Subject: our own myoelectric forearm

Hello,

We are a small prosthetics workshop and fit people who have lost a hand below the elbow. We want a myoelectric forearm prosthesis of our own, left arm first, about 150 a year. Clinics order from our list. With each order comes a scan of the stump and the measurements of the sound arm. The reference wearer has 240 mm from elbow to wrist and a size 7¾ hand.

It should serve for a working day in kitchen, office and street, with no straps over the shoulder. The grip must reach 40 N at the fingertips anywhere in the stroke, close from fully open within 1.2 s, and take things 70 mm across. Wearers will hold 2 kg in the fingers and hang a 10 kg bag from them with the arm down. What is held must stay held when the power goes, and the wearer must be able to let go with a flat battery. A fall onto the hand must not wreck it. The wrist is turned by the other hand and should stay where it is put.

We need 1,000 grips on a charge, and charging overnight. The whole arm must weigh less than 1.1 kg. Measured straight across at any point, the forearm must be under 100 mm from palm side to back, so that a jacket goes over it. It will meet sweat and rain, but not a bath.

Some things are fixed. Our hands screw on with an M12 x 1.5 stud, and our wrist rings are 45 mm outside. Our fitters use active electrodes of 27 x 18 x 9.5 mm. The charger is a 12 V medical adaptor with a 5.5 x 2.1 mm plug.

Parts and work together should stay under 3,000 euros. We turn and mill small metal parts ourselves. We can't pay for injection moulds, and one technician builds each arm.

Kind regards

# The design

**What has to fit between stump and fingertips**

The socket round the stump ends 100 mm short of the wrist ring. A motor in that space would need a drive shaft through the wrist, which must also turn, pass the signals and unscrew. It would also take the only place for a battery. So the motor goes into the palm, and the pack of two cells, 57 x 33 x 20 mm, lies on the palm side of the forearm in a bay 83 mm long.

Next, how many digits to drive. A second motor for the thumb adds 26 g, another gear train and another motor driver, against a tight price. I take one motor. Index and middle finger close as a pair, and a steel link turns the thumb against them. Ring and little finger are passive: silicone over 3 mm spring wires, which give way round an object.

**Force against time**

The fingers travel 44.5° from open to shut, and the thumb 51.5°. The worst place for force is wide open, with the object at the very tips. The levers are then 65 mm at the fingers and 49 mm at the thumb, and the thumb turns 1.92 times as fast as the fingers. So 40 N needs 40 x (0.065 + 0.049 x 1.92) = 6.4 N m at the finger pivot.

A 16 mm ironless motor gives 10.5 mN m at 1.7 A, and runs at 10,000 rpm on 7.2 V. With an efficiency of 0.535, the force asks for a ratio of at least 6.4 / (0.0105 x 0.535) = 1,140. The time asks for at most 60,000 / (44.5 / 1.2) = 1,620. I settle on 1,310, which gives 7.4 N m and 46°/s.

The ratio is built up in five steps:

- a toothed belt, 12 to 14 teeth, which lets the motor lie beside the gearbox;
- a friction planetary stage, 13:1;
- a toothed planetary stage, 4.5:1;
- a spur pair, 4:1;
- a pinion on a toothed finger sector, 4.8:1.

The friction stage is there for the fast end. One toothed planetary stage of 13:1 with a 12-tooth sun would need a ring of 144 teeth, which is 58 mm at module 0.4. Plain rollers do it inside a 22 mm housing and have no teeth to whine. The sun is 1.44 mm and the rollers 7.92 mm. Peak torque at the sun is 12.3 mN m, so each roller must pass 12.3 / 0.72 / 3 = 5.7 N. At a friction of 0.1 in traction grease that takes 57 N of pressure. The thin ring, 0.8 mm thick and sprung 0.07 mm over the rollers, is estimated to press with 75 N. Sun, rollers and ring are hardened bearing steel, ground after hardening.

**Holding without current, and letting go**

Holding a grip with the motor costs 1.7 A, which empties 1,150 mAh in 41 minutes. A self-locking worm would hold, but it wastes at least half the power. In place of a stage that loses a tenth, it would cut 46 N at the tips to 26 N.

I use a roller lock between the two planetary stages. Four 3 mm rollers wedge between a cam and a hardened race when the fingers try to drive the motor, and pins push them free when the motor drives. The wedge is 8°, so it locks above a friction of tan 4° = 0.07.

The lock's housing is itself kept from turning by a sprung bolt in one of eight notches. Pressed 2.5 mm through the glove, the bolt frees the housing, and the hand can be pulled open with a flat battery.

The housing comes free after 2.2 mm. With a spring of 0.5 mm wire that would take only 8 N, and a fingertip could drop a hot pan or the bag. So the wire is 0.7 mm thick. The spring gives 5.9 N/mm and is fitted 3 mm short, which makes 5.9 x (3 + 2.2) = 31 N. A full grip also leans on the bolt: the notch's edge bears at an arm of 9.7 mm, so it presses with 7.4 / 19.2 / 0.0097 = 40 N. At a friction of 0.15 on both sides of the bolt that adds 2 x 0.15 x 40 = 12 N, and the thumb may need 43 N.

For a fall there is a slip clutch in the spur wheel. A disc spring of 640 N squeezes the wheel between two bronze discs. At a friction of 0.156 that makes 2 x 640 x 0.0095 x 0.156 = 1.9 N m, or 9.1 N m at the fingers. Every tooth after it then has a known limit: 9.1 / 0.0192 = 474 N at the sector. At that friction the bag stays below it. Hung from the pads of the shut fingers, 100 N acts 49 mm from the pivot, which is 4.9 N m.

**The hand's metal**

The chassis is two milled halves of 7075 aluminium, split so that every bearing seat in the lower half is cut from the split face in one set-up. Fingers and thumb are milled from the same alloy, with lightening holes. Gears are hobbed steel, except the bronze planets and the broached ring gear. The sector keeps only eight teeth, because 49° of travel, with the squeeze of the covers, uses 6.5.

Sun shaft, planet carrier and output pinion run in ball bearings. Finger and thumb pivots only rock, so they get greased bronze bushes. Three sintered nylon covers keep the soft skin off belt, gears and sector. Over them go a 2 mm silicone inner hand and a 1 mm silicone glove, each pressed over a mandrel.

**Socket, shell and wrist**

With no straps, the socket must hang on the elbow, so two ears reach above it and grip there. One wall can't follow both the stump and the shape of an arm. I use two: a 4 mm socket and a 2.5 mm shell, with the leads between them. Laminating over a plaster cast would cost the technician days for each wearer. Both are sintered in PA12 from the scan instead, with no mould, and with the electrode frames, screw posts and battery pocket built in. This is the main answer to the price.

Four M4 screws join them, each on a flat nut whose barrel dowels both walls. Each electrode sits in a framed window with a 2 mm O-ring, squeezed 22%, against sweat.

The wrist is a friction joint inside the 45 mm ring. A disc spring of 1,860 N, DIN 2093 B 31.5, presses two bronze rings with a mean radius of 12.4 mm, so it slips at 2 x 1,860 x 0.0124 x 0.1 to 0.2, or 4.6 to 9.2 N m. The thinner C 31.5 would press with 470 N in the same gap and could slip at 1.2 N m. That holds 2 kg only up to 60 mm from the axis, and a hot pan held by its handle could tip over. The bag's 100 N doesn't overcome the spring.

**Leads, assembly and service**

Power and both signals pass the turning wrist through a bought four-pole coaxial plug. The leads have spare turns, so that the socket, battery holder and gear cover come away with their plugs still in. A charge board sits on the back of the battery holder, and the control board inside the gear cover.

The gearbox is stacked from above in the lower chassis half, and the upper half closes it. Belt, clutch, fingers, covers and wrist follow, then the inner hand. In the forearm, the electrodes go into the socket, the socket into the shell, and then come the plug, the battery holder and the lid. The finished hand is held by three grub screws, and the glove goes on last. With the glove's cuff turned back, two screws open the battery bay.

**Check against the brief**

- Grip of 40 N: met on paper, 46 N at the worst place, and about 65 N when shut. To be measured through the covers.
- Closing in 1.2 s: 44.5 / 46 = 0.97 s at free speed. To be tested with the covers on.
- Things of 70 mm: met. Wide open, the pads are 104 mm apart, less about 21 mm of digit, which leaves over 80 mm. The hold on so wide a thing is to be tested.
- 2 kg in the fingers: met if the skin's friction exceeds 20 / (2 x 46) = 0.22, which silicone should give. To be tested wet.
- 10 kg bag: 4.9 N m, or 6.0 at the very tips, against a clutch set to 9.1, so the fingers hold while its friction does. At the 0.1 allowed for in the wrist it would slip at 5.8, so greased and worn discs must be measured first. The ears' hold on the elbow is to be tested on the wearer.
- Holding without power, and release with a flat battery: the roller lock needs a friction of 0.07, and 0.1 is reckoned with in its grease, so it holds on paper; to be tested. That a thumb can give the bolt its 43 N isn't shown, and is to be tested too.
- Fall: the clutch limits the load both ways, until the fingers reach a stop. Blows at the stops and from the side are to be worked out for drive pin and chassis, and tested.
- Wrist: met on paper for 2 kg up to 4.6 / 20 = 230 mm from its axis; further out it may slip, and a wide hot pan held by its handle could still tip over. That calls for a lock on the wrist, or the buyer's word on the largest pan. Whether the other hand can turn it, at up to 9.2 N m, and how far the glove will twist, are to be tested.
- 1,000 grips: 2 s at 0.8 A and 0.5 s at 1.7 A make 2.45 A s, or 680 mAh for all. Standing current adds 12 mA x 16 h = 190 mAh. That is 870 of 1,150 mAh; to be tested.
- Charging overnight: met, 1,150 / 250 = 4.6 h and a tail.
- Under 1.1 kg: the budget is 900 g, and a sum over the pieces comes nearer 970 g. To be weighed.
- Under 100 mm wide: met, 89 mm over the electrodes and about 90 mm at the elbow's rim.
- No straps: none are drawn, but that the ears alone carry arm and bag, about 110 N, isn't shown. That and comfort are to be tested.
- Forearm of 240 mm and hand of size 7¾: not shown; to be measured on the model.
- Sweat and rain: the glove is the hand's only seal. The battery lid has none, and its elbow end lies outside the glove, so it needs a gasket. To be tested.
- Stud, wrist ring, electrodes and charger plug: met, with M12 x 1.5, 45 mm, 27 x 18 x 9.5 mm and 5.5 x 2.1 mm.
- Price: not costed. One motor, no injection moulds and sintered walls serve it. Parts, outside work and the technician's hours must be summed against 3,000 euros before release.

Some weak spots stay open. The friction stage has only 75 against 57 N in hand, and depends on a ring ground to suit its rollers, so each must prove 12.3 mN m at the sun before it is built in. A hard push with a fingertip can still free the grip, and drop a hot pan or the bag, though a dish round the button keeps flat things off. The bolt's 31 N must lie above a chance push, and the 43 N of a full grip within what the other thumb can press home through the covers, and then hold down while its fingers pull the hand open. Both are to be tested, and no arm should go to a wearer before that. If no spring serves both, the button needs a second movement to unlock it. The socket screws bottom on their nuts, so creep in the nylon can loosen the walls; shorter barrels and spring washers are needed. The sector guard's counterbores leave 0.15 mm round the screw heads, which is little for sintered nylon; they should grow to 4.4 mm, as in the gear cover. The motor's brushes will be heard. The leads of battery and charge socket fit each other's plugs; swapped, they leave the hand dead. One needs a different plug.

design.py (build123d, millimetres) builds the pieces and their assembly, and ends with product, the parts list, where each made piece names the folder of its shop programs. Its other words: bodies: what moves as one, the first standing still; joins: how the copies of a body hold; joints: a tree, each at 0 in the pose drawn; holds_by: the pair that keeps a setting, or hand, or load; loose: taken away before the rest moves; stops: copies that meet at the end of a range; loops: pins that close a linkage; couples: gears, screws, belts and cables; followers: pushed along until they touch; springs: their two ends; cables: drawn only; order: each copy with the way it comes from, and how far; show: about six seconds of the product at work; stands: false if it is held, hung or bolted down; mounted: what a wall, door or bench holds; planet: wheels on a carrier; pushed: stays until it is moved on; bends: pressed aside as the other moves; in_place: wound, tied or threaded where it sits; limbs: a latch, tab or flap that bends as part of its piece; carries: the load of its use; yearly: how many are made in a year; spec: the ratings, loads, sizes and flows of such a product; drives: what moves each axis; tools: tool points with their payload. Part 1 of 4:

FILE: design.py
"""Myoelectric forearm prosthesis, left: socket, shell, friction wrist, one-motor hand, inner hand and glove."""
import functools
import math
from bisect import bisect

from build123d import *

# X runs along the wrist axis from the elbow to the fingers, +Y is the back of the hand, +Z the thumb side.

AXIS_HEIGHT = 43  # the wrist axis above the table

# ---- Outer shapes. A row is x, palm side y, back y, bottom z, top z, fullness at the back, fullness at the palm, lean.
SHELL_WALL = 2.5
SHELL_ROWS = [
    (20, -56, 29, -36, 52, 2.4, 2.6, -0.05), (34, -54, 33, -40, 50, 2.4, 2.6, -0.08), (48, -51, 36.5, -42.5, 47, 2.4, 2.8, -0.08),
    (62, -47, 39, -43, 44, 2.4, 2.8, -0.07), (76, -43.5, 44, -43, 42, 2.2, 2.8, -0.06), (90, -42, 46, -43, 40.5, 2.1, 2.7, -0.06),
    (106, -42, 46.5, -42.5, 39, 2.1, 2.5, -0.05), (120, -39.5, 45, -42, 38, 2.1, 2.4, -0.03), (146, -39.5, 43.5, -40, 37, 2.1, 2.5, 0),
    (160, -40.5, 42.5, -38.5, 36.5, 2.1, 2.9, 0), (190, -36, 38, -35, 34, 2.1, 3, 0), (216, -32, 33, -32, 31.5, 2.1, 3, 0),
    (238, -29, 28.5, -28.5, 28.5, 2, 3, 0), (254, -26.5, 25, -26, 26, 2, 2.2, 0), (263, -27, 25.5, -26.4, 26.4, 2, 2.2, 0),
    (272, -25.3, 24.8, -25, 25, 2, 2, 0), (284, -25.3, 25.3, -25.3, 25.3, 2, 2, 0)]
SHELL_BRIM = [
    (102, -4, 39.5), (97, 11, 37.5), (85, 24, 33), (66, 28.5, 28.5), (48, 28, 28), (33, 27, 30), (21.5, 27.5, 27), (24.5, 28, 12), (33, 32.5, -9), (39, 19, -34),
    (42, -8, -42), (45, -32, -36), (44, -48, -14), (39, -54, 8), (39, -55.5, 25), (49, -53.5, 29), (61, -50, 25), (78, -44, 22), (94, -35.5, 26.5), (103, -19, 36.5)]
SHELL_STATIONS = (134, 147, 160, 174, 188, 202, 216, 229, 242, 253, 263, 273, 284)

SOCKET_WALL = 4
SOCKET_ROWS = [
    (8, -46, 12, -9, 58, 2.6, 2.6, -0.05), (20, -49, 19, -23, 57, 2.6, 2.6, -0.05), (32, -49, 22, -32, 54, 2.6, 2.6, -0.08),
    (46, -46, 26, -36.5, 48, 2.6, 2.7, -0.1), (62, -42, 29.5, -38.5, 41, 2.6, 2.7, -0.1), (80, -37, 32, -38.5, 38, 2.6, 2.8, -0.1),
    (98, -32.5, 33, -38, 35, 2.6, 2.8, -0.08), (116, -30.5, 32, -36, 32.5, 2.5, 2.7, -0.05), (132, -27, 29, -31.5, 29, 2.3, 2.4, 0),
    (144, -21.5, 24.5, -25, 23.5, 2, 2, 0), (152, -14, 18, -16, 16, 2, 2, 0), (156, -7, 11, -9, 9, 2, 2, 0)]
SOCKET_BRIM = [
    (98, -5, 38), (93.5, 10, 35.5), (82.5, 22, 31), (64, 24.5, 28.5), (47, 20.5, 33), (33, 13, 43), (20, 10.5, 52), (14.5, 22, 40), (10, 16, 14), (10, 3, -5),
    (14, -17, -13), (19, -37, -7), (24, -49.5, 10), (27.5, -56.5, 30), (38.5, -51, 44), (48.5, -49, 38), (60.5, -46.5, 28), (77, -41, 25), (91.5, -32, 27.5), (98.5, -19, 34)]
SOCKET_STATIONS = (124, 135, 144, 152, 156)
SOCKET_END = (157.5, 2, 0)

GLOVE_WALL = 1
INNER_HAND_WALL = 2
SLEEVE_ROWS = [
    (205, -38.8, 36.1, -34.4, 33.7, 2.2, 3.6, 0), (211.5, -37.8, 34.9, -33.6, 33, 2.2, 3.6, 0), (219, -36.7, 33.6, -32.7, 32.2, 2.2, 3.6, 0),
    (229, -35.2, 31.6, -31.2, 31, 2.2, 3.6, 0), (239, -33.6, 29.4, -29.6, 29.6, 2.1, 3.6, 0), (247, -29.6, 27.5, -28.2, 28.2, 2, 2.7, 0),
    (255, -27.7, 26.1, -27, 27, 2, 2.2, 0), (263, -28.8, 26.6, -27.5, 27.5, 2, 2.3, 0), (271, -26.7, 25.9, -26.2, 26.2, 2, 2.05, 0),
    (278, -26.5, 26.4, -26.5, 26.5, 2, 2, 0)]
PALM_ROWS = [
    (285.5, -26.9, 26.9, -27.1, 27.1, 2, 2, 0), (291, -26.5, 25.8, -26.7, 26.7, 2.2, 2.2, 0), (297, -27.5, 25.2, -29.3, 29.3, 2.4, 2.4, 0),
    (305, -29.5, 25, -32.5, 32.5, 2.6, 2.5, -0.03), (317, -32.5, 26.5, -37, 35.2, 2.6, 2.6, -0.08), (331, -29, 29.5, -40.5, 35.7, 2.75, 2.6, -0.1),
    (347, -23, 32.5, -42.5, 35.3, 2.6, 2.6, -0.15), (361, -14, 31.5, -43, 34, 2.4, 2.7, -0.2)]
THENAR = (4, 19, 24)  # the thumb rises from this palm row to the last, between these two ribs
RECESS = (229, -3.5, 12.5, 3.5)  # x, y, radius, depth
# A digit: rows of x, y, z, half thickness, half width; then its tip
INDEX = [(373, 4.5, 23.5, 14.6, 9.6), (383, 4.5, 23.5, 11.9, 9.4), (393, 3, 23.5, 11.4, 9.4), (402.5, -2, 23.5, 10.8, 9.3), (410, -10, 23.5, 10, 9),
         (415, -18, 23.5, 9.2, 8.6), (418, -24, 23.5, 6.4, 6.4), (420, -27.5, 23.5)]
MIDDLE = [(374, 14.5, 2.5, 15.7, 9.2), (383.5, 16, 2.5, 12.3, 9.2), (392.5, 13, 2.5, 11.4, 9.2), (401.5, 7, 2.5, 10.6, 9.2), (408.5, -1.5, 2.5, 10, 9),
          (412, -11.5, 2.5, 9.3, 8.6), (413.5, -19.5, 2.5, 6.8, 6.4), (414, -24, 2.5)]
RING = [(371, 15.5, -17, 14.5, 8.9), (381, 17, -17, 11.2, 8.7), (391, 15.5, -17, 10.5, 8.7), (400, 11, -17, 9.8, 8.6), (408, 4.5, -17, 9.2, 8.3),
        (414, -3.5, -17, 8.5, 7.9), (417, -9.5, -17, 6.2, 6), (418.5, -13, -17)]
LITTLE = [(368, 13.5, -35, 12, 7.9), (377, 14, -35, 10, 7.9), (386, 13, -35, 9.2, 7.8), (394, 10.5, -35, 8.6, 7.7), (401, 7, -35, 8.1, 7.5),
          (407, 3, -35, 7.6, 7.2), (411.5, -0.5, -35, 5.8, 5.6), (414.5, -3, -35)]
THUMB = [(346, -38, 14, 16, 15.5), (353, -46.5, 13, 12, 12.6), (360, -53.5, 13, 10.3, 11), (368, -59, 13, 9.8, 10.6), (375, -63.5, 13, 9.6, 10.2),
         (380.5, -69, 13, 6.8, 7.4), (383.5, -72.5, 13)]
WEB = 3.5  # so far the skin between two fingers reaches past their roots
CREASE, FINGER_CREASE, THUMB_CREASE = 0.35, 5, 3  # the fold round each digit's last joint: its depth, and its row


def polar(radius, angle):
    return Vector(radius, 0).rotate(Axis.Z, angle)


def heading(way):
    return math.degrees(math.atan2(way.Y, way.X))


# ---- Fits and fasteners
PRESS = 0.02  # a shaft over its hole
SEAT = 0.005  # a bearing's rings on their seats: k5 and N7
SLIP = 0.01  # a journal that is pushed into its bearing by hand: g6
RUN = 0.04  # a shaft under its hole
BOND = 0.03  # a hole over the shaft that is bonded into it with retaining compound
FLOAT = 0.2  # the end float of sector, fingers and thumb
CLIP_PLAY = 0.05  # a groove over its clip
LEAD = 0.3  # lead-in chamfers
PITCH = {1.6: 0.35, 2: 0.4, 3: 0.5, 4: 0.7}
CLEAR = {1.6: 1.8, 2: 2.4, 3: 3.4, 4: 4.5}
GEAR_BEARING, SUN_BEARING = (5, 13, 4), (3, 7, 3)  # 695 and 683: bore, outside, width
FINGER_BEARING, THUMB_BEARING = (5, 10, 4), (4, 7, 4)  # greased bronze bushes, as these pivots only rock, under loads that would dent a ball race
PINION_CLIP = (3.2, 7, 0.6)  # DIN 6799: groove, outside, thickness
# Disc springs DIN 2093: bore, outside, thickness, free height, fitted height
WRIST_SPRING = (16.3, 31.5, 1.25, 2.15, 1.5)  # B 31.5, which presses with 1,860 N
CLUTCH_SPRING = (12.2, 25, 0.9, 1.6, 1.25)  # B 25, which presses with 640 N
PILOT_D, PILOT_DEPTH, PILOT_BOSS_D = 1.75, 5.5, 5.5  # for the boards' thread-forming screws

# ---- Socket screws: the head's place on the shell, and the way outward, which is square to the socket's wall
SOCKET_SCREWS = [((109, 20.6, 35), (0.08, 0.48, 0.88)), ((115.3, -31.4, 26.5), (0.22, -0.81, 0.54)), ((73.5, -31, -33.6), (0.12, -0.67, -0.73)),
                 ((98, 23, -39.3), (0.04, 0.45, -0.89))]
HEAD_SEAT, WALLS_MEET, POST_D = -0.2, -3.6, 10
LONG_NUT, SHORT_NUT = 9.6, 8.3  # each as long as its walls are deep, so that its face lies just under the socket's skin side
NUT_FACES = [HEAD_SEAT - 0.1 - length for length in (LONG_NUT, LONG_NUT, SHORT_NUT, SHORT_NUT)]
NUT_D, NUT_FLANGE, NUT_BARREL_D, NUT_KNURL = 8, 1.4, 6, (1, 3.6)

# ---- Electrodes, 27 x 18 x 9.5: the middle of the skin face, and the way outward
ELECTRODE = (27, 18, 9.5)
ELECTRODE_SITES = [((100, 27.8, -7), (0.03, 1, 0)), ((104, -26.6, -4), (0.13, -1, -0.1))]
ELECTRODE_CORNER, WINDOW_PLAY = 3, 0.3
LEG_D, LEG_SPAN, LEG_HEIGHT, LEG_SEAT_WALL = 2.4, 37, 6.2, 1.8
SEAL_CORD, SEAL_GAP, SEAL_FLOOR, FRAME_WALL = 2, 1.55, 2.6, 2  # an O-ring, squeezed 22%, keeps sweat out of the forearm

# ---- Battery bay, on the palm side
BAY_AT, BAY_TILT = (199, -33.7, 0), 8.5
BAY_LENGTH, BAY_WIDTH, BAY_CORNER, BAY_FLANGE = 83, 41, 9, 1.6
BATTERY = (57, 33, 20)  # two cells of 57 x 33 x 10
TUB_SHIFT, TUB_WALL, TUB_PLAY = -3, 1.6, 0.4
LID_EDGE, LID_CROWN = 1, 1.9
LID_SCREWS, LEDGE = (-37, 34), 5  # they clamp lid and holder to the shell's ledge
FOAM, FOAM_FITTED = 2, 1.3
TUB_FLOOR = BAY_FLANGE - FOAM_FITTED - BATTERY[2]
TUB = [size + 2 * TUB_PLAY for size in BATTERY[:2]]
LEAD_SLOT, FINGER_NOTCH = (-9.5, 6.5, 9), (9.5, 5, 12)  # at the tub's two ends: y, reach, width
CHARGER_X, CHARGER_SIZE, CHARGER_HOLES = -14, (34, 22), [(-14, -8), (14, 8)]  # the charge board, on the tub's back
CHARGER_PLUGS = [(-13.5, 3), (13.5, -3), (4, 7.5), (6.5, -8)]  # for the leads from the charge socket, from the battery, to the arm and to the lamp
SWITCH_FLOOR, SWITCH_PANEL, SWITCH_D = 22.3, 2, 12
JACK_X, JACK_TURN, JACK_RADIUS, JACK_PANEL = 182, 130, 36, 3
LAMP_X, LAMP_RADIUS, LAMP_D, LAMP_PANEL = 168, 39.3, 5, 2.5  # the charge lamp, beside the charge socket

CASING_X, CASING_END, CASING_D, CASING_BORE, CASING_SHOULDER = 258, 284, 45, 37, 2  # the 45 mm lamination ring
BODY_X, BODY_WEB, BODY_BORE = 273.5, 8, 20
GRUB_X, GRUB_TURNS, GRUB_GROOVE_D = 278.5, (60, 180, 300), 35
KEY_X, KEY_TURN, KEY_TIP_D = 266.5, 180, 33.4  # a fourth grub screw, whose tip keys the plug holder
SLEEVE_D, RING_D, RING_FLANGE, RING_BARREL = 16, 32, 1.5, 3.8
THRUST, SPRING_GAP = 1, WRIST_SPRING[-1]  # the nut sets this gap, and so the wrist's friction
RING_NUT_D, RING_NUT, RING_NUT_PITCH, SLEEVE_FLATS = 28, 5, 1, 14
STUD_D, STUD_PITCH, STUD = 12, 1.5, 9.5  # the M12 x 1.5 hand stud
BASE_X = BODY_X + BODY_WEB + 2 * RING_FLANGE
BASE_D, BASE_THICK, BASE_GROOVE_D, BASE_GROOVE = 46, 5.5, 42, (1, 4)
RING_NUT_X = BODY_X - RING_FLANGE - THRUST - SPRING_GAP - RING_NUT
PLUG_X, PLUG_HEAD = CASING_X + CASING_SHOULDER, 7
COAX_D, COAX_PIN_D, COAX_NECK_D, COAX_NECK, HOLDER_FLOOR = 8, 5, 10, 3.5, 2.5

FOOT_X = BASE_X + BASE_THICK
FOOT_HALF, FOOT_SCREW_Y, FOOT_SCREW_Z, FOOT_DOWEL_Z, DOWEL_D = 13.5, 10, (-7, 6), -0.5, 3
BELT_PITCH, BELT_WIDTH, BELT_BACK, BELT_SPAN, MOTOR_TEETH, SUN_PULLEY_TEETH = 2, 3, 0.65, 22, 12, 14  # GT2 belt, 35 teeth
BELT_TAKE_UP = 0.4  # so far the motor slides each way, to tension the belt
SUN_D, ROLLER_D, ROLLER_BORE = 1.44, 7.92, 4  # friction stage, which runs in traction grease
RING_WALL, RING_SPRING, LUG_WIDTH = 0.8, 0.07, 3  # sprung over the rollers by so much, the thin ring presses each with 75 N
PLANET_MODULE, SUN_TEETH, PLANET_TEETH, RING_TEETH = 0.4, 12, 15, 42
SPUR_MODULE, SPUR_PINION_TEETH, SPUR_WHEEL_TEETH = 0.5, 16, 64
SECTOR_MODULE, PINION_TEETH, SECTOR_TEETH, PINION_SHIFT = 0.8, 10, 48, 0.4
SECTOR_KEPT = (-3, 4)  # its first and last tooth
BACKLASH = 0.04
MOTOR_WAY, PINION_WAY, FINGER_WAY, BOLT_WAY = 133, 58, 7, 95
GEARBOX_AT, THUMB_AT = Vector(30, -11), Vector(52, -30)
MOTOR_AT = GEARBOX_AT + polar(BELT_SPAN, MOTOR_WAY)
PINION_AT = GEARBOX_AT + polar(SPUR_MODULE * (SPUR_PINION_TEETH + SPUR_WHEEL_TEETH) / 2, PINION_WAY)
FINGER_AT = PINION_AT + polar(SECTOR_MODULE * (PINION_TEETH + SECTOR_TEETH) / 2, FINGER_WAY)
CRANK, FINGER_CRANK_WAY, THUMB_CRANK_WAY, DRIVE_PIN_D, TAIL_PIN_D = 12, -40, 105, 4, 3
DRIVE_PIN, TAIL_PIN = polar(CRANK, FINGER_CRANK_WAY), polar(CRANK, THUMB_CRANK_WAY)
LINK = FINGER_AT + DRIVE_PIN - THUMB_AT - TAIL_PIN
LINK_THICK, FORK = 2, 2.2
OPEN, SHUT = -21, 23.5  # the fingers' travel from where they stand, to the chassis' horns and until the gloved tips meet
OVERRUN = 28  # so far they can squeeze the covers before the drive pin lands in the chassis' throat
SECTOR_LEAD = 180 / SECTOR_TEETH
SECTOR_SIDES = [(2 * tooth + side) * SECTOR_LEAD for tooth, side in zip(SECTOR_KEPT, (-1, 1))]
SECTOR_TURN = FINGER_WAY + 180 + SECTOR_LEAD
FINGER_EAR, THUMB_EAR, THROAT, HORN, HORN_WAY = 8.5, 7, 3.2, 1.6, 50
CROOK_AT = FINGER_AT + polar(CRANK, FINGER_CRANK_WAY - OPEN) - polar(THROAT - DRIVE_PIN_D / 2, FINGER_CRANK_WAY - OPEN + 90)  # wide open, the drive pin lands here
HORN_AT = CROOK_AT + polar(THROAT + HORN + 0.05, HORN_WAY)
LANDING = FINGER_AT + polar(CRANK, FINGER_CRANK_WAY - OVERRUN) - THUMB_AT
THROAT_AT = THUMB_AT + LANDING + polar(THROAT - DRIVE_PIN_D / 2, heading(LANDING) - math.degrees(math.acos((THUMB_EAR + DRIVE_PIN_D / 2) / LANDING.length)))
CASE_SCREWS, CASE_DOWELS = [Vector(12.5, -9), Vector(26, 11), Vector(37.5, -26.5)], [Vector(15.5, -15.5), Vector(32, 13)]
GEAR_COVER_SCREWS, BELT_COVER_SCREWS = [Vector(21, -14.5), Vector(41, -14.5)], [GEARBOX_AT + polar(13.5, 262), MOTOR_AT + polar(10.5, 230)]
MOTOR_EAR, GUARD_SCREWS, GUARD_SCREW_Z = 10.7, (-15, -9), 6.8  # the sector guard's screws, along the chassis' back from the fingers' pivot
BOARD_MIDDLE, BOARD_SIZE, BOARD_CORNER, BOARD_THICK = Vector(33, 1), (28, 22), 2, 1.6
BOARD_HOLES, BOARD_PLUGS = [(-10.8, -0.8), (10.8, -7.8), (10.8, 7.8)], [(-10.6, 6.4), (-10.6, -7)]  # plugs for the leads from the wrist and to the motor
PEG_AT, PEG_D, PEG_TOP = Vector(10.3, 0), 4, -12  # in the gear cover: these leads' spare turns lie round it, away from the gears
WIRE_WAY, WIRE_WAY_DEPTH, WIRE_WAY_CORNER = 7, 4, 3

# Levels in the hand
BOTTOM, SPLIT, DECK, GAP, EAR, LIP = -10.5, 9.5, 19.2, 7, 4.8, 0.8
MIDDLE_Z, TOP = SPLIT + GAP / 2, SPLIT + GAP + EAR
LEVER_THICK, LEVER_HUB, FINGER_THICK, FINGER_HUB = 6, GAP - FLOAT, 4, 0.9
MOTOR_D, MOTOR_LENGTH, MOTOR_FACE, MOTOR_PILOT_D, MOTOR_SHAFT_D, MOTOR_SCREW_CIRCLE, MOTOR_SCREW_SEAT = 16, 26.4, 15, 5, 2, 12, 17.2
HOUSING_D, HOUSING_BORE, HOUSING_Z, HOUSING_TOP, FLANGE_D, FLANGE_Z = 22, 20, 1.3, 15, 25, 7.3
WEB_Z, RACE_Z, CARRIER_Z, ROLLER_Z = 4.5, 6.5, 9.8, 12
RACE_D, LOCK_ROLLER_D, LOCK_HEIGHT, LOCK_WAY, WEDGE = 16, 3, 3, 27, 8  # in the same traction grease this wedge locks, and the motor can free it under load
DOG_RADIUS, DOG_WAY, PIN_D, CAM_CORE, CAM_EAR, CAM_RELIEF = 6.7, 51.5, 2, 5.4, 4.6, 4.6
ROLLER_CARRIER_D, ROLLER_CARRIER, ROLLER_WIDTH, PLANET_WIDTH = 17, 2, 2.8, 3
PLANET_CARRIER_D, PLANET_CARRIER = 15, 2.5
CARRIER_BEARING_TOP = BOTTOM + LIP + 2 * GEAR_BEARING[2]
SUN_BEARING_Z = DECK - LIP - SUN_BEARING[2]
SPUR_Z, SPUR_PINION_WIDTH, SPUR_WHEEL_WIDTH, BELT_Z = -16, 5, 4, 20.1
MOTOR_FLAT, SUN_FLAT, CARRIER_FLAT, PINION_FLAT = 0.75, 1.1, 1.5, 1.9  # from the axis to the flat
BOLT_RADIUS, BOLT_D, BOLT_STEM_D, BOLT_COLLAR, BOLT_TRAVEL, NOTCHES = 14.2, 5, 3, 8, 2.5, 8
BUTTON_D, BUTTON_HEAD, BUTTON_SHANK_D, BUTTON_TOP = 9, 3, 6, 29.6
BOLT_AT = GEARBOX_AT + polar(BOLT_RADIUS, BOLT_WAY)
BOLT_SPRING = dict(wire=0.7, outer=4.6, active_coils=7, free_length=13, fitted_length=10)  # 18 N at rest, 32 N pressed
LOCK_SPRING = dict(wire=0.2, outer=2, active_coils=5, free_length=3.8, fitted_length=round((RACE_D - LOCK_ROLLER_D) * math.sin(math.radians(LOCK_WAY)) - LOCK_ROLLER_D, 2))
ROLLER_ORBIT, PLANET_ORBIT = (SUN_D + ROLLER_D) / 2, PLANET_MODULE * (SUN_TEETH + PLANET_TEETH) / 2
PAD_D, PAD_BACK, PAD_NOSE, PAD_FROM_TIP, PAD_SHIFT, TANG, TANG_END, TANG_ROOM = 9, 6, 6.3, 11, 0.3, 5, 2, 6.2
WIRE_D, WIRE_BEND, RING_CORE_D, LITTLE_CORE_D = 3, 12, 8.3, 6.9  # ring and little finger
WIRE_FLAT, WIRE_FLAT_END = 1.1, 1.3  # from the wire's axis to its flat, and from its set screw to the flat's end
STEM_AT, STEM_WAY, STEM_THICK, STEM_SIDES, STEM_SCREWS = Vector(8, 4.5), 10, 7, (-2.8, 4.7), (-4.5, 4.5)  # their carrier, from the fingers' pivot

# Each gear stands so that its teeth mesh
PINION_TURN = FINGER_WAY + 180 / PINION_TEETH - SECTOR_LEAD * SECTOR_TEETH / PINION_TEETH
CARRIER_TURN = (PINION_WAY + 180 / SPUR_PINION_TEETH - (PINION_TURN - PINION_WAY - 180) * SPUR_WHEEL_TEETH / SPUR_PINION_TEETH) % 360
BELT_RATIO, FRICTION_RATIO, PLANET_RATIO = SUN_PULLEY_TEETH / MOTOR_TEETH, 2 + 2 * ROLLER_D / SUN_D, 1 + RING_TEETH / SUN_TEETH
SPUR_RATIO, SECTOR_RATIO = SPUR_WHEEL_TEETH / SPUR_PINION_TEETH, SECTOR_TEETH / PINION_TEETH


# ---- Free-form skins: a net of four-cornered meshes, faired into one smooth surface through its knots

def mix(*parts):
    """The weighted mean of points, each given as (weight, point)."""
    total = sum(w for w, _ in parts)
    return tuple(sum(w * p[i] for w, p in parts) / total for i in range(3))


def station(rows, x):
    """The row at x, on a smooth curve through the given rows."""
    k = min(max(bisect([r[0] for r in rows], x) - 1, 0), len(rows) - 2)
    before, a, b, after = (rows[min(max(i, 0), len(rows) - 1)] for i in range(k - 1, k + 3))
    step = b[0] - a[0]
    t = (x - a[0]) / step
    return [(1 + 2 * t) * (1 - t) ** 2 * q + t * t * (3 - 2 * t) * r
            + step * t * (1 - t) * ((1 - t) * (r - p) / (b[0] - before[0]) - t * (s - q) / (after[0] - a[0]))
            for p, q, r, s in zip(before, a, b, after)]


def spot(row, turn):
    """The point of a row's outline at an angle from the top toward the back."""
    x, y0, y1, z0, z1, back, palm, lean = row
    s, c = math.sin(turn), math.cos(turn)
    n = back if s > 0 else palm
    reach = (abs(s) ** n + abs(c) ** n) ** (-1 / n)
    rise = (z1 - z0) / 2 * c * reach
    return x, (y0 + y1) / 2 + (y1 - y0) / 2 * s * reach + lean * rise, (z0 + z1) / 2 + rise


def hoop(row, count):
    return [spot(row, math.tau * k / count) for k in range(count)]


def bands(hoops):
    return [(a[k - 1], b[k - 1], b[k], a[k]) for a, b in zip(hoops, hoops[1:]) for k in range(len(a))]


def cap(last, tip):
    return [(tip, last[k], last[k - 1], last[k - 2]) for k in range(0, len(last), 2)]


def trimmed(rows, brim, stations, steps=8):
    """Hoops that start on the trim line, leave it squarely and settle onto the rows."""
    girth, flat, flares = 38, [], []
    for k, point in enumerate(brim):
        _, y0, y1, z0, z1, _, _, lean = row = station(rows, point[0])
        rise, even = point[2] - (z0 + z1) / 2, math.tau * k / len(brim)
        turn = even + math.remainder(math.atan2((point[1] - lean * rise - (y0 + y1) / 2) / (y1 - y0), rise / (z1 - z0)) - even, math.tau)
        flat.append(Vector(point[0], girth * turn))
        flares.append(Vector(point) - Vector(spot(row, turn)))
    once_round = Vector(0, girth * math.tau)
    line, ribs = [flat[-1] - once_round, *flat, flat[0] + once_round], []
    for k, (start, flare) in enumerate(zip(flat, flares)):
        end, along = Vector(stations[0], girth * math.tau * k / len(brim)), (line[k + 2] - line[k]).normalized()
        run = end.X - start.X
        poles = start, start + Vector(along.Y, -along.X) * run / 5, end - Vector(run / 2.5, 0), end
        laid = [(sum((p * math.comb(3, i) * t ** i * (1 - t) ** (3 - i) for i, p in enumerate(poles)), Vector()), t) for t in (i / steps for i in range(steps))]
        ribs.append([tuple(Vector(spot(station(rows, p.X), p.Y / girth)) + flare * (1 - t) ** 5) for p, t in laid])
    return [*zip(*ribs), *(hoop(station(rows, x), len(brim)) for x in stations)]


def digit(rows, crease, count=8, phase=0.0):
    """The hoops of a finger, each square to its centre line. They close up toward its crease."""
    numbered, (*middle, thick, wide) = [(k, *row) for k, row in enumerate(rows[:-1])], rows[crease]
    far, before, after = (station(numbered, crease + step)[1:] for step in (-0.55, -0.2, 0.3))
    rows, hoops = [*rows[:crease], far, before, (*middle, thick - CREASE, wide - CREASE), after, *rows[crease + 1:]], []
    for k, (x, y, z, thick, wide) in enumerate(rows[:-1]):
        way = (Vector(rows[k + 1][:2]) - Vector(rows[max(k - 1, 0)][:2])).normalized()
        turns = [math.tau * (i + phase) / count for i in range(count)]
        hoops.append([(x - way.Y * thick * math.sin(t), y + way.X * thick * math.sin(t), z + wide * math.cos(t)) for t in turns])
    return hoops


def opened(meshes, hoops, ribs):
    """Opens a window over these hoops and ribs: the meshes that stay, and the knots round the window."""
    window = set(bands([[h[k] for k in ribs] for h in hoops])) & set(meshes)
    edge = ([h[ribs[-1]] for h in hoops[:-1]] + [hoops[-1][k] for k in ribs[:0:-1]]
            + [h[ribs[0]] for h in hoops[:0:-1]] + [hoops[0][k] for k in ribs[:-1]])
    return [m for m in meshes if m not in window], edge


def blended(meshes, loose):
    """Lets the loose knots settle where the skin bends least: the blends between palm and digits."""
    near, place = {}, {p: p for m in meshes for p in m}
    for a, b in corners(meshes):
        near.setdefault(a, []).append(b)

    def sag(p):
        return [m - v for m, v in zip(mix(*((1, place[q]) for q in near[p])), place[p])]

    for _ in range(30):
        for p in loose:
            place[p] = tuple(v + 0.7 * (own - others) for v, own, others in zip(place[p], sag(p), mix(*((1, sag(q)) for q in near[p]))))
    return [tuple(place[p] for p in m) for m in meshes]


def hand_net(sleeve):
    """The glove's outside, with or without its sleeve."""
    fingers = [digit(rows, FINGER_CREASE) for rows in (INDEX, MIDDLE, RING, LITTLE)]
    roots = [f[0] for f in fingers]
    for a, b in zip(roots, roots[1:]):
        a[4], b[0] = ((x + WEB, y, z) for x, y, z in (a[4], b[0]))
    knuckles = [roots[0][0], *(p for r in roots for p in r[1:4]), roots[-1][4], *(p for r in roots[::-1] for p in r[5:])]
    palm = [hoop(row, len(knuckles)) for row in PALM_ROWS]
    cuff = [hoop(row, len(knuckles)) for row in SLEEVE_ROWS if sleeve]
    meshes, thenar = opened(bands([*cuff, *palm, knuckles]), palm[THENAR[0]:], range(THENAR[1], THENAR[2] + 1))
    thumb = digit(THUMB, THUMB_CREASE, len(thenar), -1.5)
    meshes += bands([thenar, *thumb]) + cap(thumb[-1], THUMB[-1])
    for hoops, rows in zip(fingers, (INDEX, MIDDLE, RING, LITTLE)):
        meshes += bands(hoops) + cap(hoops[-1], rows[-1])
    for a, b in zip(roots, roots[1:]):
        meshes += [(b[1], a[3], a[4], b[0]), (b[0], a[4], a[5], b[7])]
    meshes = blended(meshes, [*thenar, *palm[-1][:2], *palm[-1][4:], *(p for r in roots for p in r[1::2]), *(h[k] for h in palm[-3:-1] for k in (18, 25))])
    if sleeve:
        x, y, radius, depth = RECESS
        meshes, edge = opened(meshes, cuff[1:6], range(-3, 4))
        turns = [math.tau * (k - 2) / len(edge) for k in range(len(edge))]
        dish = [[on_top(SLEEVE_ROWS, x + radius * r * math.sin(t), y + radius * r * math.cos(t), depth * sink) for t in turns]
                for r, sink in ((1, -0.1), (0.73, 0.42), (0.42, 0.82))]
        brim = [on_top(SLEEVE_ROWS, *mix((2, a), (3, b))[:2]) for a, b in zip(edge, dish[0])]
        meshes += bands([edge, brim, *dish]) + cap(dish[-1], on_top(SLEEVE_ROWS, x, y, depth))
    return meshes


def on_top(rows, x, y, sink=0.0):
    """The point on the upper side of a body over x, y."""
    _, y0, y1, z0, z1, back, palm, _ = station(rows, x)
    across = (2 * y - y0 - y1) / (y1 - y0)
    n = back if across > 0 else palm
    return x, y, (z0 + z1) / 2 + (z1 - z0) / 2 * (1 - abs(across) ** n) ** (1 / n) - sink


def corners(meshes):
    """Each mesh as seen from each of its corners, by that corner's outgoing edge."""
    return {(m[k], m[k - 3]): m[k:] + m[:k] for m in meshes for k in range(4)}


def patches(meshes, depth=0.0):
    """The 4 x 4 poles of each mesh's patch, for the surface that lies depth under the knots."""
    knots = list(dict.fromkeys(p for m in meshes for p in m))
    number = {p: k for k, p in enumerate(knots)}
    meshes = [tuple(number[p] for p in m) for m in meshes]
    seen = corners(meshes)
    rim = {a: b for a, b in seen if (b, a) not in seen}
    rim_back = {b: a for a, b in rim.items()}
    around = [[] for _ in knots]
    for m in seen.values():
        around[m[0]].append(m)

    def inner(net, m):
        return mix((4 if m[0] in rim else len(around[m[0]]), net[m[0]]), (2, net[m[1]]), (1, net[m[2]]), (2, net[m[3]]))

    def corner(net, k):
        if k in rim:
            return mix((1, net[rim[k]]), (4, net[k]), (1, net[rim_back[k]]))
        return mix((len(around[k]) ** 2, net[k]), *((w, net[m[i]]) for m in around[k] for w, i in ((4, 1), (1, 2))))

    def side(net, a, b):
        if (a, b) in seen and (b, a) in seen:
            m = seen[b, a]
            return mix((1, inner(net, seen[a, b])), (1, inner(net, m[1:] + m[:1])))
        return mix((2, net[a]), (1, net[b]))

    def through(points):
        net = points
        for _ in range(16):
            net = [mix((1, q), (1.4, p), (-1.4, corner(net, k))) for k, (p, q) in enumerate(zip(points, net))]
        return net

    net = through(knots)
    if depth:
        sunk, outs = [], []
        for k in range(len(knots)):
            at = Vector(corner(net, k))
            out = sum(((Vector(side(net, k, m[1])) - at).cross(Vector(side(net, k, m[3])) - at) for m in around[k]), Vector())
            if k in rim and knots[rim_back[k]][0] == knots[k][0] == knots[rim[k]][0]:
                out = Vector(0, out.Y, out.Z)  # a square-cut end stays in its plane
            outs.append(out.normalized())
            sunk.append(at - outs[k] * depth)
        for a, b in seen:
            if (facing := -outs[a].dot(outs[b])) > 0:  # the floor of a web between two fingers sinks too
                sunk[a] += (Vector(side(net, a, b)) + Vector(side(net, b, a)) - Vector(corner(net, a)) - Vector(corner(net, b))).normalized() * depth * facing
        net = through([tuple(p) for p in sunk])
    poles = [[[corner(net, a), side(net, a, d), side(net, d, a), corner(net, d)],
              [side(net, a, b), inner(net, (a, b, c, d)), inner(net, (d, a, b, c)), side(net, d, c)],
              [side(net, b, a), inner(net, (b, c, d, a)), inner(net, (c, d, a, b)), side(net, c, d)],
              [corner(net, b), side(net, b, c), side(net, c, b), corner(net, c)]] for a, b, c, d in meshes]
    edge = [[corner(net, a), side(net, a, b), side(net, b, a), corner(net, b)] for a, b in rim.items()]
    return poles, edge


def skin(meshes, outer, inner, roll=0.0):
    """A wall between two depths under a net. Its open edges are cut square, or rolled by so much."""
    (outside, lips), (inside, heels) = patches(meshes, outer), patches(meshes, inner)
    rims = []
    for lip, heel in zip(lips, heels):
        lip, heel = [Vector(p) for p in lip], [Vector(p) for p in heel]
        out = [(heel[k] - lip[k]).cross(lip[min(k + 1, 3)] - lip[max(k - 1, 0)]).normalized() * roll for k in range(4)]
        rims.append([lip, [p + o for p, o in zip(lip, out)], [p + o for p, o in zip(heel, out)], heel] if roll else [lip, heel])
    return Solid(Shell([Face.make_bezier_surface(p) for p in outside + inside + rims])).fix()


def filled(meshes, depth):
    """All that lies under a net's surface at that depth, up to its square-cut ends."""
    poles, lips = patches(meshes, depth)
    return Solid(Shell([*(Face.make_bezier_surface(p) for p in poles), *(Face(w) for w in Wire.combine([Edge.make_bezier(*lip) for lip in lips]))])).fix()


def shell_net():
    return bands(trimmed(SHELL_ROWS, SHELL_BRIM, SHELL_STATIONS))


def socket_net():
    hoops = trimmed(SOCKET_ROWS, SOCKET_BRIM, SOCKET_STATIONS)
    return bands(hoops) + cap(hoops[-1], SOCKET_END)


# ---- Sketches and features that many pieces share

def outline(corners):
    """Diameter and height round a turned section. A third number chamfers that corner."""
    points = []
    for k, (d, z, *edge) in enumerate(corners):
        here = Vector(d / 2, z)
        beside = [Vector(c[0] / 2, c[1]) for c in (corners[k - 1], corners[(k + 1) % len(corners)])]
        points += [here + (p - here).normalized() * edge[0] for p in beside] if edge and edge[0] else [here]
    return [(p.X, p.Y) for p in points]


def section(corners):
    return Face(Wire.make_polygon([(r, 0, z) for r, z in outline(corners)]))


def bush(bore_d, d, length, edge=0.2, z=0.0):
    return [(bore_d, z, edge if bore_d else 0), (d, z, edge), (d, z + length, edge), (bore_d, z + length, edge if bore_d else 0)]


def grooved(d, floor_d, z0, z1):
    return [(d, z0), (floor_d, z0), (floor_d, z1), (d, z1)]


def gear_blank(bore_d, d, width):
    return bush(bore_d, d, width, 0)


def taut(*rounds):
    """The outline that a string takes round these (centre, radius), counter-clockwise. A negative radius is a hollow."""
    rounds = [(Vector(c), r) for c, r in rounds]
    pairs = list(zip(rounds, rounds[1:] + rounds[:1]))
    ways = [heading(b - a) - math.degrees(math.acos((ra - rb) / (b - a).length)) for (a, ra), (b, rb) in pairs]
    edges = []
    for k, ((a, ra), (b, rb)) in enumerate(pairs):
        if ra:
            sweep = (ways[k] - ways[k - 1]) % (360 if ra > 0 else -360)
            edges.append(Edge.make_three_point_arc(*(a + polar(ra, ways[k] - sweep * t) for t in (1, 0.5, 0))))
        edges.append(Edge.make_line(a + polar(ra, ways[k]), b + polar(rb, ways[k])))
    return Face(Wire(edges))


def gear(module, teeth, shift=0.0, backlash=BACKLASH, above=1.0, below=1.25):
    """Involute teeth of 20 degrees, the first on +X."""
    pressure, pitch = math.radians(20), module * teeth / 2
    base, tip, root = pitch * math.cos(pressure), pitch + (above + shift) * module, pitch - (below - shift) * module

    def half(r):
        roll = math.acos(min(base / r, 1))
        thick = module * (math.pi / 2 + 2 * shift * math.tan(pressure)) - backlash
        return math.degrees(thick / 2 / pitch + math.tan(pressure) - pressure - math.tan(roll) + roll)

    foot, edges = max(base, root), []
    radii = (foot, 0.6 * foot + 0.4 * tip, tip)
    for turn in (360 * k / teeth for k in range(teeth)):
        for side in (-1, 1):
            edges.append(Edge.make_three_point_arc(*(polar(r, turn + side * half(r)) for r in radii)))
            if foot > root:
                edges.append(Edge.make_line(polar(root, turn + side * half(foot)), polar(foot, turn + side * half(foot))))
        edges.append(Edge.make_three_point_arc(*(polar(tip, turn + side * half(tip)) for side in (-1, 0, 1))))
        edges.append(Edge.make_three_point_arc(*(polar(root, turn + a) for a in (half(foot), 180 / teeth, 360 / teeth - half(foot)))))
    face = Face(Wire.combine(edges)[0])
    return face if face.normal_at().Z > 0 else -face


def tip_d(module, teeth, shift=0.0):
    return module * (teeth + 2 + 2 * shift)


def disc(d, at=(0, 0)):
    return Face(Wire.make_circle(d / 2, Plane(at)))


def keyed(d, flat):
    """A round with one flat, on +X."""
    ends = [(flat, side * math.sqrt(d * d / 4 - flat * flat)) for side in (1, -1)]
    return Face(Wire([Edge.make_three_point_arc(ends[0], (-d / 2, 0), ends[1]), Edge.make_line(ends[1], ends[0])]))


def flatted(d, across):
    """A round with two flats, on +X and -X."""
    x, y = across / 2, math.sqrt(d * d - across * across) / 2
    return Face(Wire([edge for side in (1, -1) for edge in (Edge.make_line((side * x, -side * y), (side * x, side * y)),
                                                            Edge.make_three_point_arc((side * x, side * y), (0, side * d / 2), (-side * x, side * y)))]))


def beyond(distance, way=0.0, reach=30):
    """All that lies further out than distance, that way."""
    return Pos(polar(distance + reach / 2, way)) * Rot(0, 0, way) * Face.make_rect(reach, 2 * reach)


def slab(face, z0, z1, mode=Mode.ADD, on=Plane.XY):
    extrude(on.location * Pos(0, 0, z0) * face, z1 - z0, dir=on.z_dir, mode=mode)


def bore(at, d, mouth, floor, lead=0.0, on=Plane.XY):
    """A hole from mouth to floor, with its lead-in."""
    way = math.copysign(lead, floor - mouth)
    rim = [(d + 2 * lead, mouth), (d, mouth + way)] if lead else [(d, mouth)]
    add(on.location * Pos(at) * Solid.revolve(section([(0, mouth), *rim, (d, floor), (0, floor)]), 360, Axis.Z), mode=Mode.SUBTRACT)


def tapped(at, d, mouth, floor, on=Plane.XY):
    """A blind thread, with the tap drill's hole under it."""
    bore(at, d, mouth, floor, on=on)
    bore(at, d - PITCH[d], floor, floor + math.copysign(3 * PITCH[d], floor - mouth), on=on)


def turned(corners):
    with BuildPart() as piece:
        revolve(section(corners), Axis.Z)
    return piece.part


# ---- Forearm

SCREW_PLANES = [Plane(at, z_dir=way) for at, way in SOCKET_SCREWS]
ELECTRODE_PLANES = [Plane(at, x_dir=Vector(1, 0, 0) - Vector(way).normalized() * Vector(way).normalized().X, z_dir=way) for at, way in ELECTRODE_SITES]
BAY_PLANE = Plane(BAY_AT, x_dir=polar(1, BAY_TILT), z_dir=polar(1, BAY_TILT - 90))
SWITCH_PLANE = Plane((*RECESS[:2], SWITCH_FLOOR))


def radial(x, turn, radius):
    """A plane that faces outward from the arm, turn degrees from the top toward the back."""
    way = Vector(0, 0, 1).rotate(Axis.X, -turn)
    return Plane(Vector(x, 0, 0) + way * radius, x_dir=(1, 0, 0), z_dir=way)


JACK_PLANE, LAMP_PLANE, KEY_PLANE = radial(JACK_X, JACK_TURN, JACK_RADIUS), radial(LAMP_X, JACK_TURN, LAMP_RADIUS), radial(KEY_X, KEY_TURN, 0)
CHARGER_PLANE = Plane((CHARGER_X, 0, TUB_FLOOR - TUB_WALL - PILOT_DEPTH), x_dir=(1, 0, 0), z_dir=(0, 0, -1))  # in the bay


def rounded(length, width, radius, x=0.0):
    return taut(*(((x + sx * (length / 2 - radius), sy * (width / 2 - radius)), radius) for sx, sy in ((1, -1), (1, 1), (-1, 1), (-1, -1))))


def tub_notches(play=0.0):
    """The slot that the battery's lead drops into, and the notch in which a finger lifts the battery out."""
    return [Pos(TUB_SHIFT + end * TUB[0] / 2, y) * rounded(2 * (reach + play), width + 2 * play, 2) for end, (y, reach, width) in ((1, LEAD_SLOT), (-1, FINGER_NOTCH))]


def round_electrode(by):
    return rounded(ELECTRODE[0] + 2 * by, ELECTRODE[1] + 2 * by, ELECTRODE_CORNER + by)


@functools.cache
def make_inner_socket():
    with BuildPart() as socket:
        add(skin(socket_net(), 0, SOCKET_WALL, roll=3))
        for plane, face in zip(SCREW_PLANES, NUT_FACES):
            seat = face + NUT_FLANGE
            slab(disc(POST_D), seat + 0.4, WALLS_MEET - 0.1, on=plane)
            bore((0, 0), NUT_BARREL_D - 0.05, WALLS_MEET, seat, on=plane)
            bore((0, 0), NUT_D + 0.3, seat, face, on=plane)
            add(plane * turned([(0, face - 2), (NUT_D + 7, face - 2), (NUT_D, face + 0.1), (0, face + 0.1)]), mode=Mode.SUBTRACT)  # eases the seat's edge
        for plane in ELECTRODE_PLANES:  # framed windows, each with a rebate for its seal and seats that the electrode's legs snap into
            slab(round_electrode(SEAL_GAP + FRAME_WALL), SEAL_FLOOR + 0.2, LEG_HEIGHT - LEG_D / 2 - 0.1, on=plane)
            slab(rounded(LEG_SPAN + 0.6 + 2 * LEG_SEAT_WALL, LEG_D + 2 * LEG_SEAT_WALL, 2), SEAL_FLOOR + 0.4, LEG_HEIGHT + LEG_SEAT_WALL, on=plane)
            slab(round_electrode(WINDOW_PLAY), -4, SEAL_FLOOR, Mode.SUBTRACT, plane)
            slab(round_electrode(SEAL_GAP), SEAL_FLOOR, 12, Mode.SUBTRACT, plane)
            slab(Face.make_rect(LEG_SPAN + 0.6, LEG_D - 0.7), LEG_HEIGHT, 12, Mode.SUBTRACT, plane)
            bore((0, LEG_HEIGHT), LEG_D, -LEG_SPAN / 2 - 0.3, LEG_SPAN / 2 + 0.3, on=Plane(plane.location * Plane.YZ.location))
    return socket.part

@functools.cache
def make_forearm_shell():
    within = filled(bands([hoop(station(SHELL_ROWS, x), len(SHELL_BRIM)) for x in SHELL_STATIONS[2:]]), SHELL_WALL / 2)
    well_d = 2 * RECESS[2]
    with BuildPart() as linings:
        slab(disc(60), CASING_X - 2, CASING_END, on=Plane.YZ)
        slab(disc(well_d + 4), -SWITCH_PANEL, 12, on=SWITCH_PLANE)
        slab(disc(18), -JACK_PANEL, 6, on=JACK_PLANE)
        slab(disc(LAMP_D + 4), -LAMP_PANEL, 6, on=LAMP_PLANE)
        add(within, mode=Mode.INTERSECT)
    with BuildPart() as shell:
        add(skin(shell_net(), 0, SHELL_WALL, roll=1.2))
        add(linings.part)
        for plane in SCREW_PLANES:
            add(plane * turned([(0, WALLS_MEET), (POST_D + 0.6, WALLS_MEET), (7.8, HEAD_SEAT), (0, HEAD_SEAT)]))
            bore((0, 0), POST_D + 1, WALLS_MEET, WALLS_MEET - 1, on=plane)
            bore((0, 0), 8, 2, HEAD_SEAT, on=plane)
            bore((0, 0), NUT_BARREL_D + 0.1, HEAD_SEAT, WALLS_MEET, on=plane)
        slab(rounded(BAY_LENGTH + 1, BAY_WIDTH + 1, BAY_CORNER + 0.5), -LEDGE, 0, on=BAY_PLANE)
        slab(rounded(BAY_LENGTH + 0.4, BAY_WIDTH + 0.4, BAY_CORNER + 0.2), 0, 6, Mode.SUBTRACT, BAY_PLANE)
        slab(rounded(TUB[0] + 2 * TUB_WALL + 0.4, TUB[1] + 2 * TUB_WALL + 0.4, 3.8, TUB_SHIFT), -12, 0, Mode.SUBTRACT, BAY_PLANE)
        for x in LID_SCREWS:
            bore((x, 0), 3, 0, -LEDGE, on=BAY_PLANE)
        for notch in tub_notches(0.2):
            slab(notch, -12, 0, Mode.SUBTRACT, BAY_PLANE)
        bore((0, 0), well_d, 14, 0, on=SWITCH_PLANE)
        bore((0, 0), SWITCH_D + 0.2, 0, -SWITCH_PANEL, LEAD, SWITCH_PLANE)
        bore((0, 0), 12, 6, 0, on=JACK_PLANE)
        bore((0, 0), 8.3, 0, -JACK_PANEL, on=JACK_PLANE)
        bore((0, 0), LAMP_D + 2, 6, 0, on=LAMP_PLANE)
        bore((0, 0), LAMP_D + 0.2, 0, -LAMP_PANEL, LEAD, LAMP_PLANE)
        bore((0, 0), CASING_D + 0.2, CASING_END, CASING_X, 0.5, Plane.YZ)
        bore((0, 0), CASING_D - 3, CASING_X, CASING_X - 3, on=Plane.YZ)
        for turn in GRUB_TURNS:
            bore((0, 0), CLEAR[4], 30, 20, on=radial(GRUB_X, turn, 0))
        bore((0, 0), CLEAR[4], 30, 20, on=KEY_PLANE)
    return shell.part


def nut_section(length):
    """A flat nut's barrel dowels both walls, and the screw's head bottoms on it. The knurl keeps it from turning in the socket."""
    return [(4, 0), (NUT_D, 0, 0.4), (NUT_D, NUT_FLANGE), (NUT_BARREL_D, NUT_FLANGE), (NUT_BARREL_D, length, LEAD), (4, length)]


def make_flat_nut():
    return turned(nut_section(LONG_NUT))


def make_short_flat_nut():
    return turned(nut_section(SHORT_NUT))


def make_battery_holder():
    """It lies in the shell's pocket under the lid's two screws, and lifts out with the charge board."""
    with BuildPart() as holder:
        slab(rounded(BAY_LENGTH, BAY_WIDTH, BAY_CORNER), 0, BAY_FLANGE)
        slab(rounded(TUB[0] + 2 * TUB_WALL, TUB[1] + 2 * TUB_WALL, 3.6, TUB_SHIFT), TUB_FLOOR - TUB_WALL, 0)
        slab(rounded(*TUB, 2, TUB_SHIFT), TUB_FLOOR, BAY_FLANGE, Mode.SUBTRACT)
        for x in LID_SCREWS:
            bore((x, 0), CLEAR[2], BAY_FLANGE, 0)
        for notch, floor in zip(tub_notches(), (TUB_FLOOR + 4, TUB_FLOOR + 10)):
            slab(notch, floor, BAY_FLANGE, Mode.SUBTRACT)
        for at in CHARGER_HOLES:
            slab(disc(PILOT_BOSS_D, at), -PILOT_DEPTH, 0, on=CHARGER_PLANE)
            bore(at, PILOT_D, 0, -PILOT_DEPTH, on=CHARGER_PLANE)
    return holder.part


def make_battery_lid():
    half, top = BAY_WIDTH / 2 - 0.5, LID_EDGE + LID_CROWN
    with BuildPart() as lid:
        with BuildSketch(Plane.YZ):
            with BuildLine():
                Polyline((-half, LID_EDGE), (-half, 0), (half, 0), (half, LID_EDGE))
                ThreePointArc((half, LID_EDGE), (0, top), (-half, LID_EDGE))
            make_face()
        extrude(amount=BAY_LENGTH / 2, both=True)
        slab(rounded(BAY_LENGTH - 1, BAY_WIDTH - 1.2, BAY_CORNER - 0.5), 0, top + 1, Mode.INTERSECT)
        with Locations(*((x, 0, top) for x in LID_SCREWS)):
            CounterSinkHole(CLEAR[2] / 2, 2.35, counter_sink_angle=90)
    return lid.part


def circuit_board(outline_size, holes):
    with BuildPart() as board:
        slab(rounded(*outline_size, BOARD_CORNER), 0, BOARD_THICK)
        with Locations(*holes):
            Hole(CLEAR[2] / 2)
    return board.part


def make_charge_board():
    return circuit_board(CHARGER_SIZE, CHARGER_HOLES)


FOAM_PAD = (BATTERY[0] - 8, BATTERY[1] - 8, 4)


def make_battery_pad():
    """Foam under the lid, which presses the pack onto the floor of its bay"""
    with BuildPart() as pad:
        slab(rounded(*FOAM_PAD), 0, FOAM)
    return pad.part


# ---- Wrist. Each piece's Z is the arm's x

CASING, CASING_KEYS, CASING_KEY, CASING_KEY_D = CASING_END - CASING_X, (4, 10), 3, CASING_D - 1.6  # grooves that key the resin
WRIST_CASING = [(CASING_BORE - 4, 0, LEAD), (CASING_D, 0, 0.5), *(c for z in CASING_KEYS for c in grooved(CASING_D, CASING_KEY_D, z, z + CASING_KEY)),
                (CASING_D, CASING, LEAD), (CASING_BORE, CASING, 0.5), (CASING_BORE, CASING_SHOULDER), (CASING_BORE - 4, CASING_SHOULDER)]
CASING_HOLES = [*((GRUB_X - CASING_X, 90 - turn) for turn in GRUB_TURNS), (KEY_X - CASING_X, 90 - KEY_TURN)]  # height and way


def make_wrist_casing():
    with BuildPart() as casing:
        revolve(section(WRIST_CASING), Axis.Z)
        for z, way in CASING_HOLES:
            bore((0, 0), 4, CASING_D / 2 + 1, CASING_BORE / 2 - 1, on=Plane((0, 0, z), z_dir=polar(1, way)))
    return casing.part


BODY_D, BODY, GROOVE_Z, GRUB_GROOVE = CASING_BORE - RUN, CASING_END - BODY_X, GRUB_X - BODY_X, 4.2
WRIST_BODY = [(BODY_BORE, 0, LEAD), (BODY_D, 0, 0.5), *grooved(BODY_D, GRUB_GROOVE_D, GROOVE_Z - GRUB_GROOVE / 2, GROOVE_Z + GRUB_GROOVE / 2),
              (BODY_D, BODY, LEAD), (RING_D + 1, BODY, LEAD), (RING_D + 1, BODY_WEB), (BODY_BORE, BODY_WEB, LEAD)]
FRICTION_RING = [(SLEEVE_D + 0.1, 0, LEAD), (RING_D, 0), (RING_D, RING_FLANGE), (BODY_BORE + 0.06, RING_FLANGE),
                 (BODY_BORE + 0.06, RING_FLANGE + RING_BARREL, LEAD), (SLEEVE_D + 0.1, RING_FLANGE + RING_BARREL, LEAD)]
SLEEVE_X = RING_NUT_X - 0.5
SLEEVE, SLEEVE_THREAD, TAP_ROOM, SLEEVE_BORE = BASE_X - SLEEVE_X, STUD + 1.4, 2.4, 8.5
NUT_THREAD, FLATS_LENGTH = BODY_X - RING_FLANGE - SLEEVE_X - 0.5, BODY_X - RING_FLANGE - SLEEVE_X + 0.5
WRIST_SLEEVE = [(SLEEVE_BORE, 0, LEAD), (SLEEVE_D, 0, 0.7), (SLEEVE_D, SLEEVE - RING_FLANGE),
                (RING_D, SLEEVE - RING_FLANGE), (RING_D, SLEEVE, LEAD), (STUD_D, SLEEVE), (STUD_D, SLEEVE - SLEEVE_THREAD), (STUD_D - STUD_PITCH, SLEEVE - SLEEVE_THREAD),
                (STUD_D - STUD_PITCH, SLEEVE - SLEEVE_THREAD - TAP_ROOM), (SLEEVE_BORE, SLEEVE - SLEEVE_THREAD - TAP_ROOM)]
WRIST_NUT = [(SLEEVE_D, 0), (RING_NUT_D, 0, LEAD), (RING_NUT_D, RING_NUT, LEAD), (SLEEVE_D, RING_NUT)]
SPANNER_HOLES, SPANNER_HOLE_D, NUT_SCREW_WAYS = [polar(11, turn) for turn in (90, 270)], 3, (0, 120, 240)


def make_wrist_body():
    return turned(WRIST_BODY)


def make_friction_ring():
    return turned(FRICTION_RING)


def make_wrist_sleeve():
    """Its two flats take the spanner that tightens it on the hand's stud, and turn the thrust washer."""
    with BuildPart() as sleeve:
        revolve(section(WRIST_SLEEVE), Axis.Z)
        for way in (0, 180):
            slab(beyond(SLEEVE_FLATS / 2, way), 0, FLATS_LENGTH, Mode.SUBTRACT)
    return sleeve.part


def washer_hole():
    return flatted(SLEEVE_D + 0.3, SLEEVE_FLATS + 0.3)


def make_thrust_washer():
    """Keyed to the sleeve, so that the wrist's friction never turns the nut."""
    with BuildPart() as washer:
        slab(disc(RING_D), 0, THRUST)
        slab(washer_hole(), 0, THRUST, Mode.SUBTRACT)
    return washer.part


def make_wrist_nut():
    """A set screw, in whichever hole faces a flat of the sleeve, locks it at every sixth of a turn."""
    with BuildPart() as nut:
        revolve(section(WRIST_NUT), Axis.Z)
        with Locations(*SPANNER_HOLES):
            Hole(SPANNER_HOLE_D / 2)
        for way in NUT_SCREW_WAYS:
            bore((0, 0), 3, RING_NUT_D / 2 + 1, SLEEVE_D / 2 - 1, on=Plane((0, 0, RING_NUT / 2), z_dir=polar(1, way)))
    return nut.part


def make_plug_holder():
    d, length = CASING_BORE - 0.3, BODY_X - PLUG_X - 0.5
    with BuildPart() as holder:
        revolve(section([(COAX_NECK_D + 0.2, 0, LEAD), (d, 0, 0.5), (d, length), (d - 4, length), (d - 4, HOLDER_FLOOR), (COAX_NECK_D + 4, HOLDER_FLOOR),
                         (COAX_NECK_D + 4, COAX_NECK), (COAX_NECK_D + 0.2, COAX_NECK)]), Axis.Z)
        bore((0, 0), 4.2, d / 2 + 1, d / 2 - 3, on=Plane((0, 0, KEY_X - PLUG_X), z_dir=polar(1, 90 - KEY_TURN)))
    return holder.part


THREAD_RELIEF, STUD_RELIEF_D = 2.5, 9.8
HAND_BASE = [(COAX_D, -STUD, LEAD), (STUD_D, -STUD, 1), (STUD_D, -THREAD_RELIEF), (STUD_RELIEF_D, -THREAD_RELIEF), (STUD_RELIEF_D, 0), (BASE_D - 1, 0),
             (BASE_D - 1, BASE_GROOVE[0]), (BASE_GROOVE_D, BASE_GROOVE[0]), (BASE_GROOVE_D, BASE_GROOVE[1]), (BASE_D, BASE_GROOVE[1]),
             (BASE_D, BASE_THICK, 0.5), (COAX_D, BASE_THICK, LEAD)]
FOOT_SCREWS = [(side * FOOT_SCREW_Y, z) for side in (-1, 1) for z in FOOT_SCREW_Z]
FOOT_DOWELS = [(side * FOOT_SCREW_Y, FOOT_DOWEL_Z) for side in (-1, 1)]
BASE_SCREW_SEAT, CAP_HEAD_D = 3.2, 6


def make_hand_base():
    with BuildPart() as base:
        revolve(section(HAND_BASE), Axis.Z)
        for at in FOOT_SCREWS:
            bore(at, CAP_HEAD_D, 0, BASE_SCREW_SEAT)
            bore(at, CLEAR[3], BASE_SCREW_SEAT, BASE_THICK)
        for at in FOOT_DOWELS:
            bore(at, DOWEL_D + PRESS, 0, BASE_THICK)
    return base.part


# ---- Chassis

def chassis_plan(foot=0.0):
    """Both halves seen from the thumb side: the foot, the thumb's ear, the throat, and the fingers' ear with its horn."""
    return taut(((foot, -FOOT_HALF), 0), (CASE_SCREWS[2], 4.5), (THUMB_AT, THUMB_EAR), (THROAT_AT, -THROAT),
                (FINGER_AT, FINGER_EAR), (CROOK_AT, -THROAT), (HORN_AT, HORN), (FINGER_AT, FINGER_EAR), (MOTOR_AT, MOTOR_EAR), ((foot, FOOT_HALF), 0))


def core_plan():
    """The lower half under its ears."""
    return taut(((0, -FOOT_HALF), 0), (GEARBOX_AT, 14.3), (PINION_AT, 9), (MOTOR_AT, MOTOR_EAR), ((0, FOOT_HALF), 0))


def lever_room():
    """Where pinion, sector, link and thumb move between the halves."""
    return taut((PINION_AT + (6, 12), 7), (PINION_AT, 7), (GEARBOX_AT, -12.3), (THUMB_AT + polar(CRANK, THUMB_CRANK_WAY + OVERRUN + 2), 4.2),
                (THUMB_AT + (0, -6), 9), ((85, -45), 0), ((85, 25), 0))


def belt_room():
    return taut(((-10, -40), 0), ((43.5, -40), 0), ((38.5, -22), 5), ((32.5, 3.5), 0), ((32.5, 30), 0), ((-10, 30), 0))


def motor_slot(at, width):
    """A hole of the motor's seat, drawn out along the belt."""
    return taut(*((at + polar(side * BELT_TAKE_UP, MOTOR_WAY), width / 2) for side in (-1, 1)))


LOWER_SEATS = [(FINGER_AT, FINGER_BEARING, SPLIT - EAR), (THUMB_AT, THUMB_BEARING, SPLIT - EAR), (PINION_AT, GEAR_BEARING, BOTTOM), (GEARBOX_AT, GEAR_BEARING, BOTTOM)]
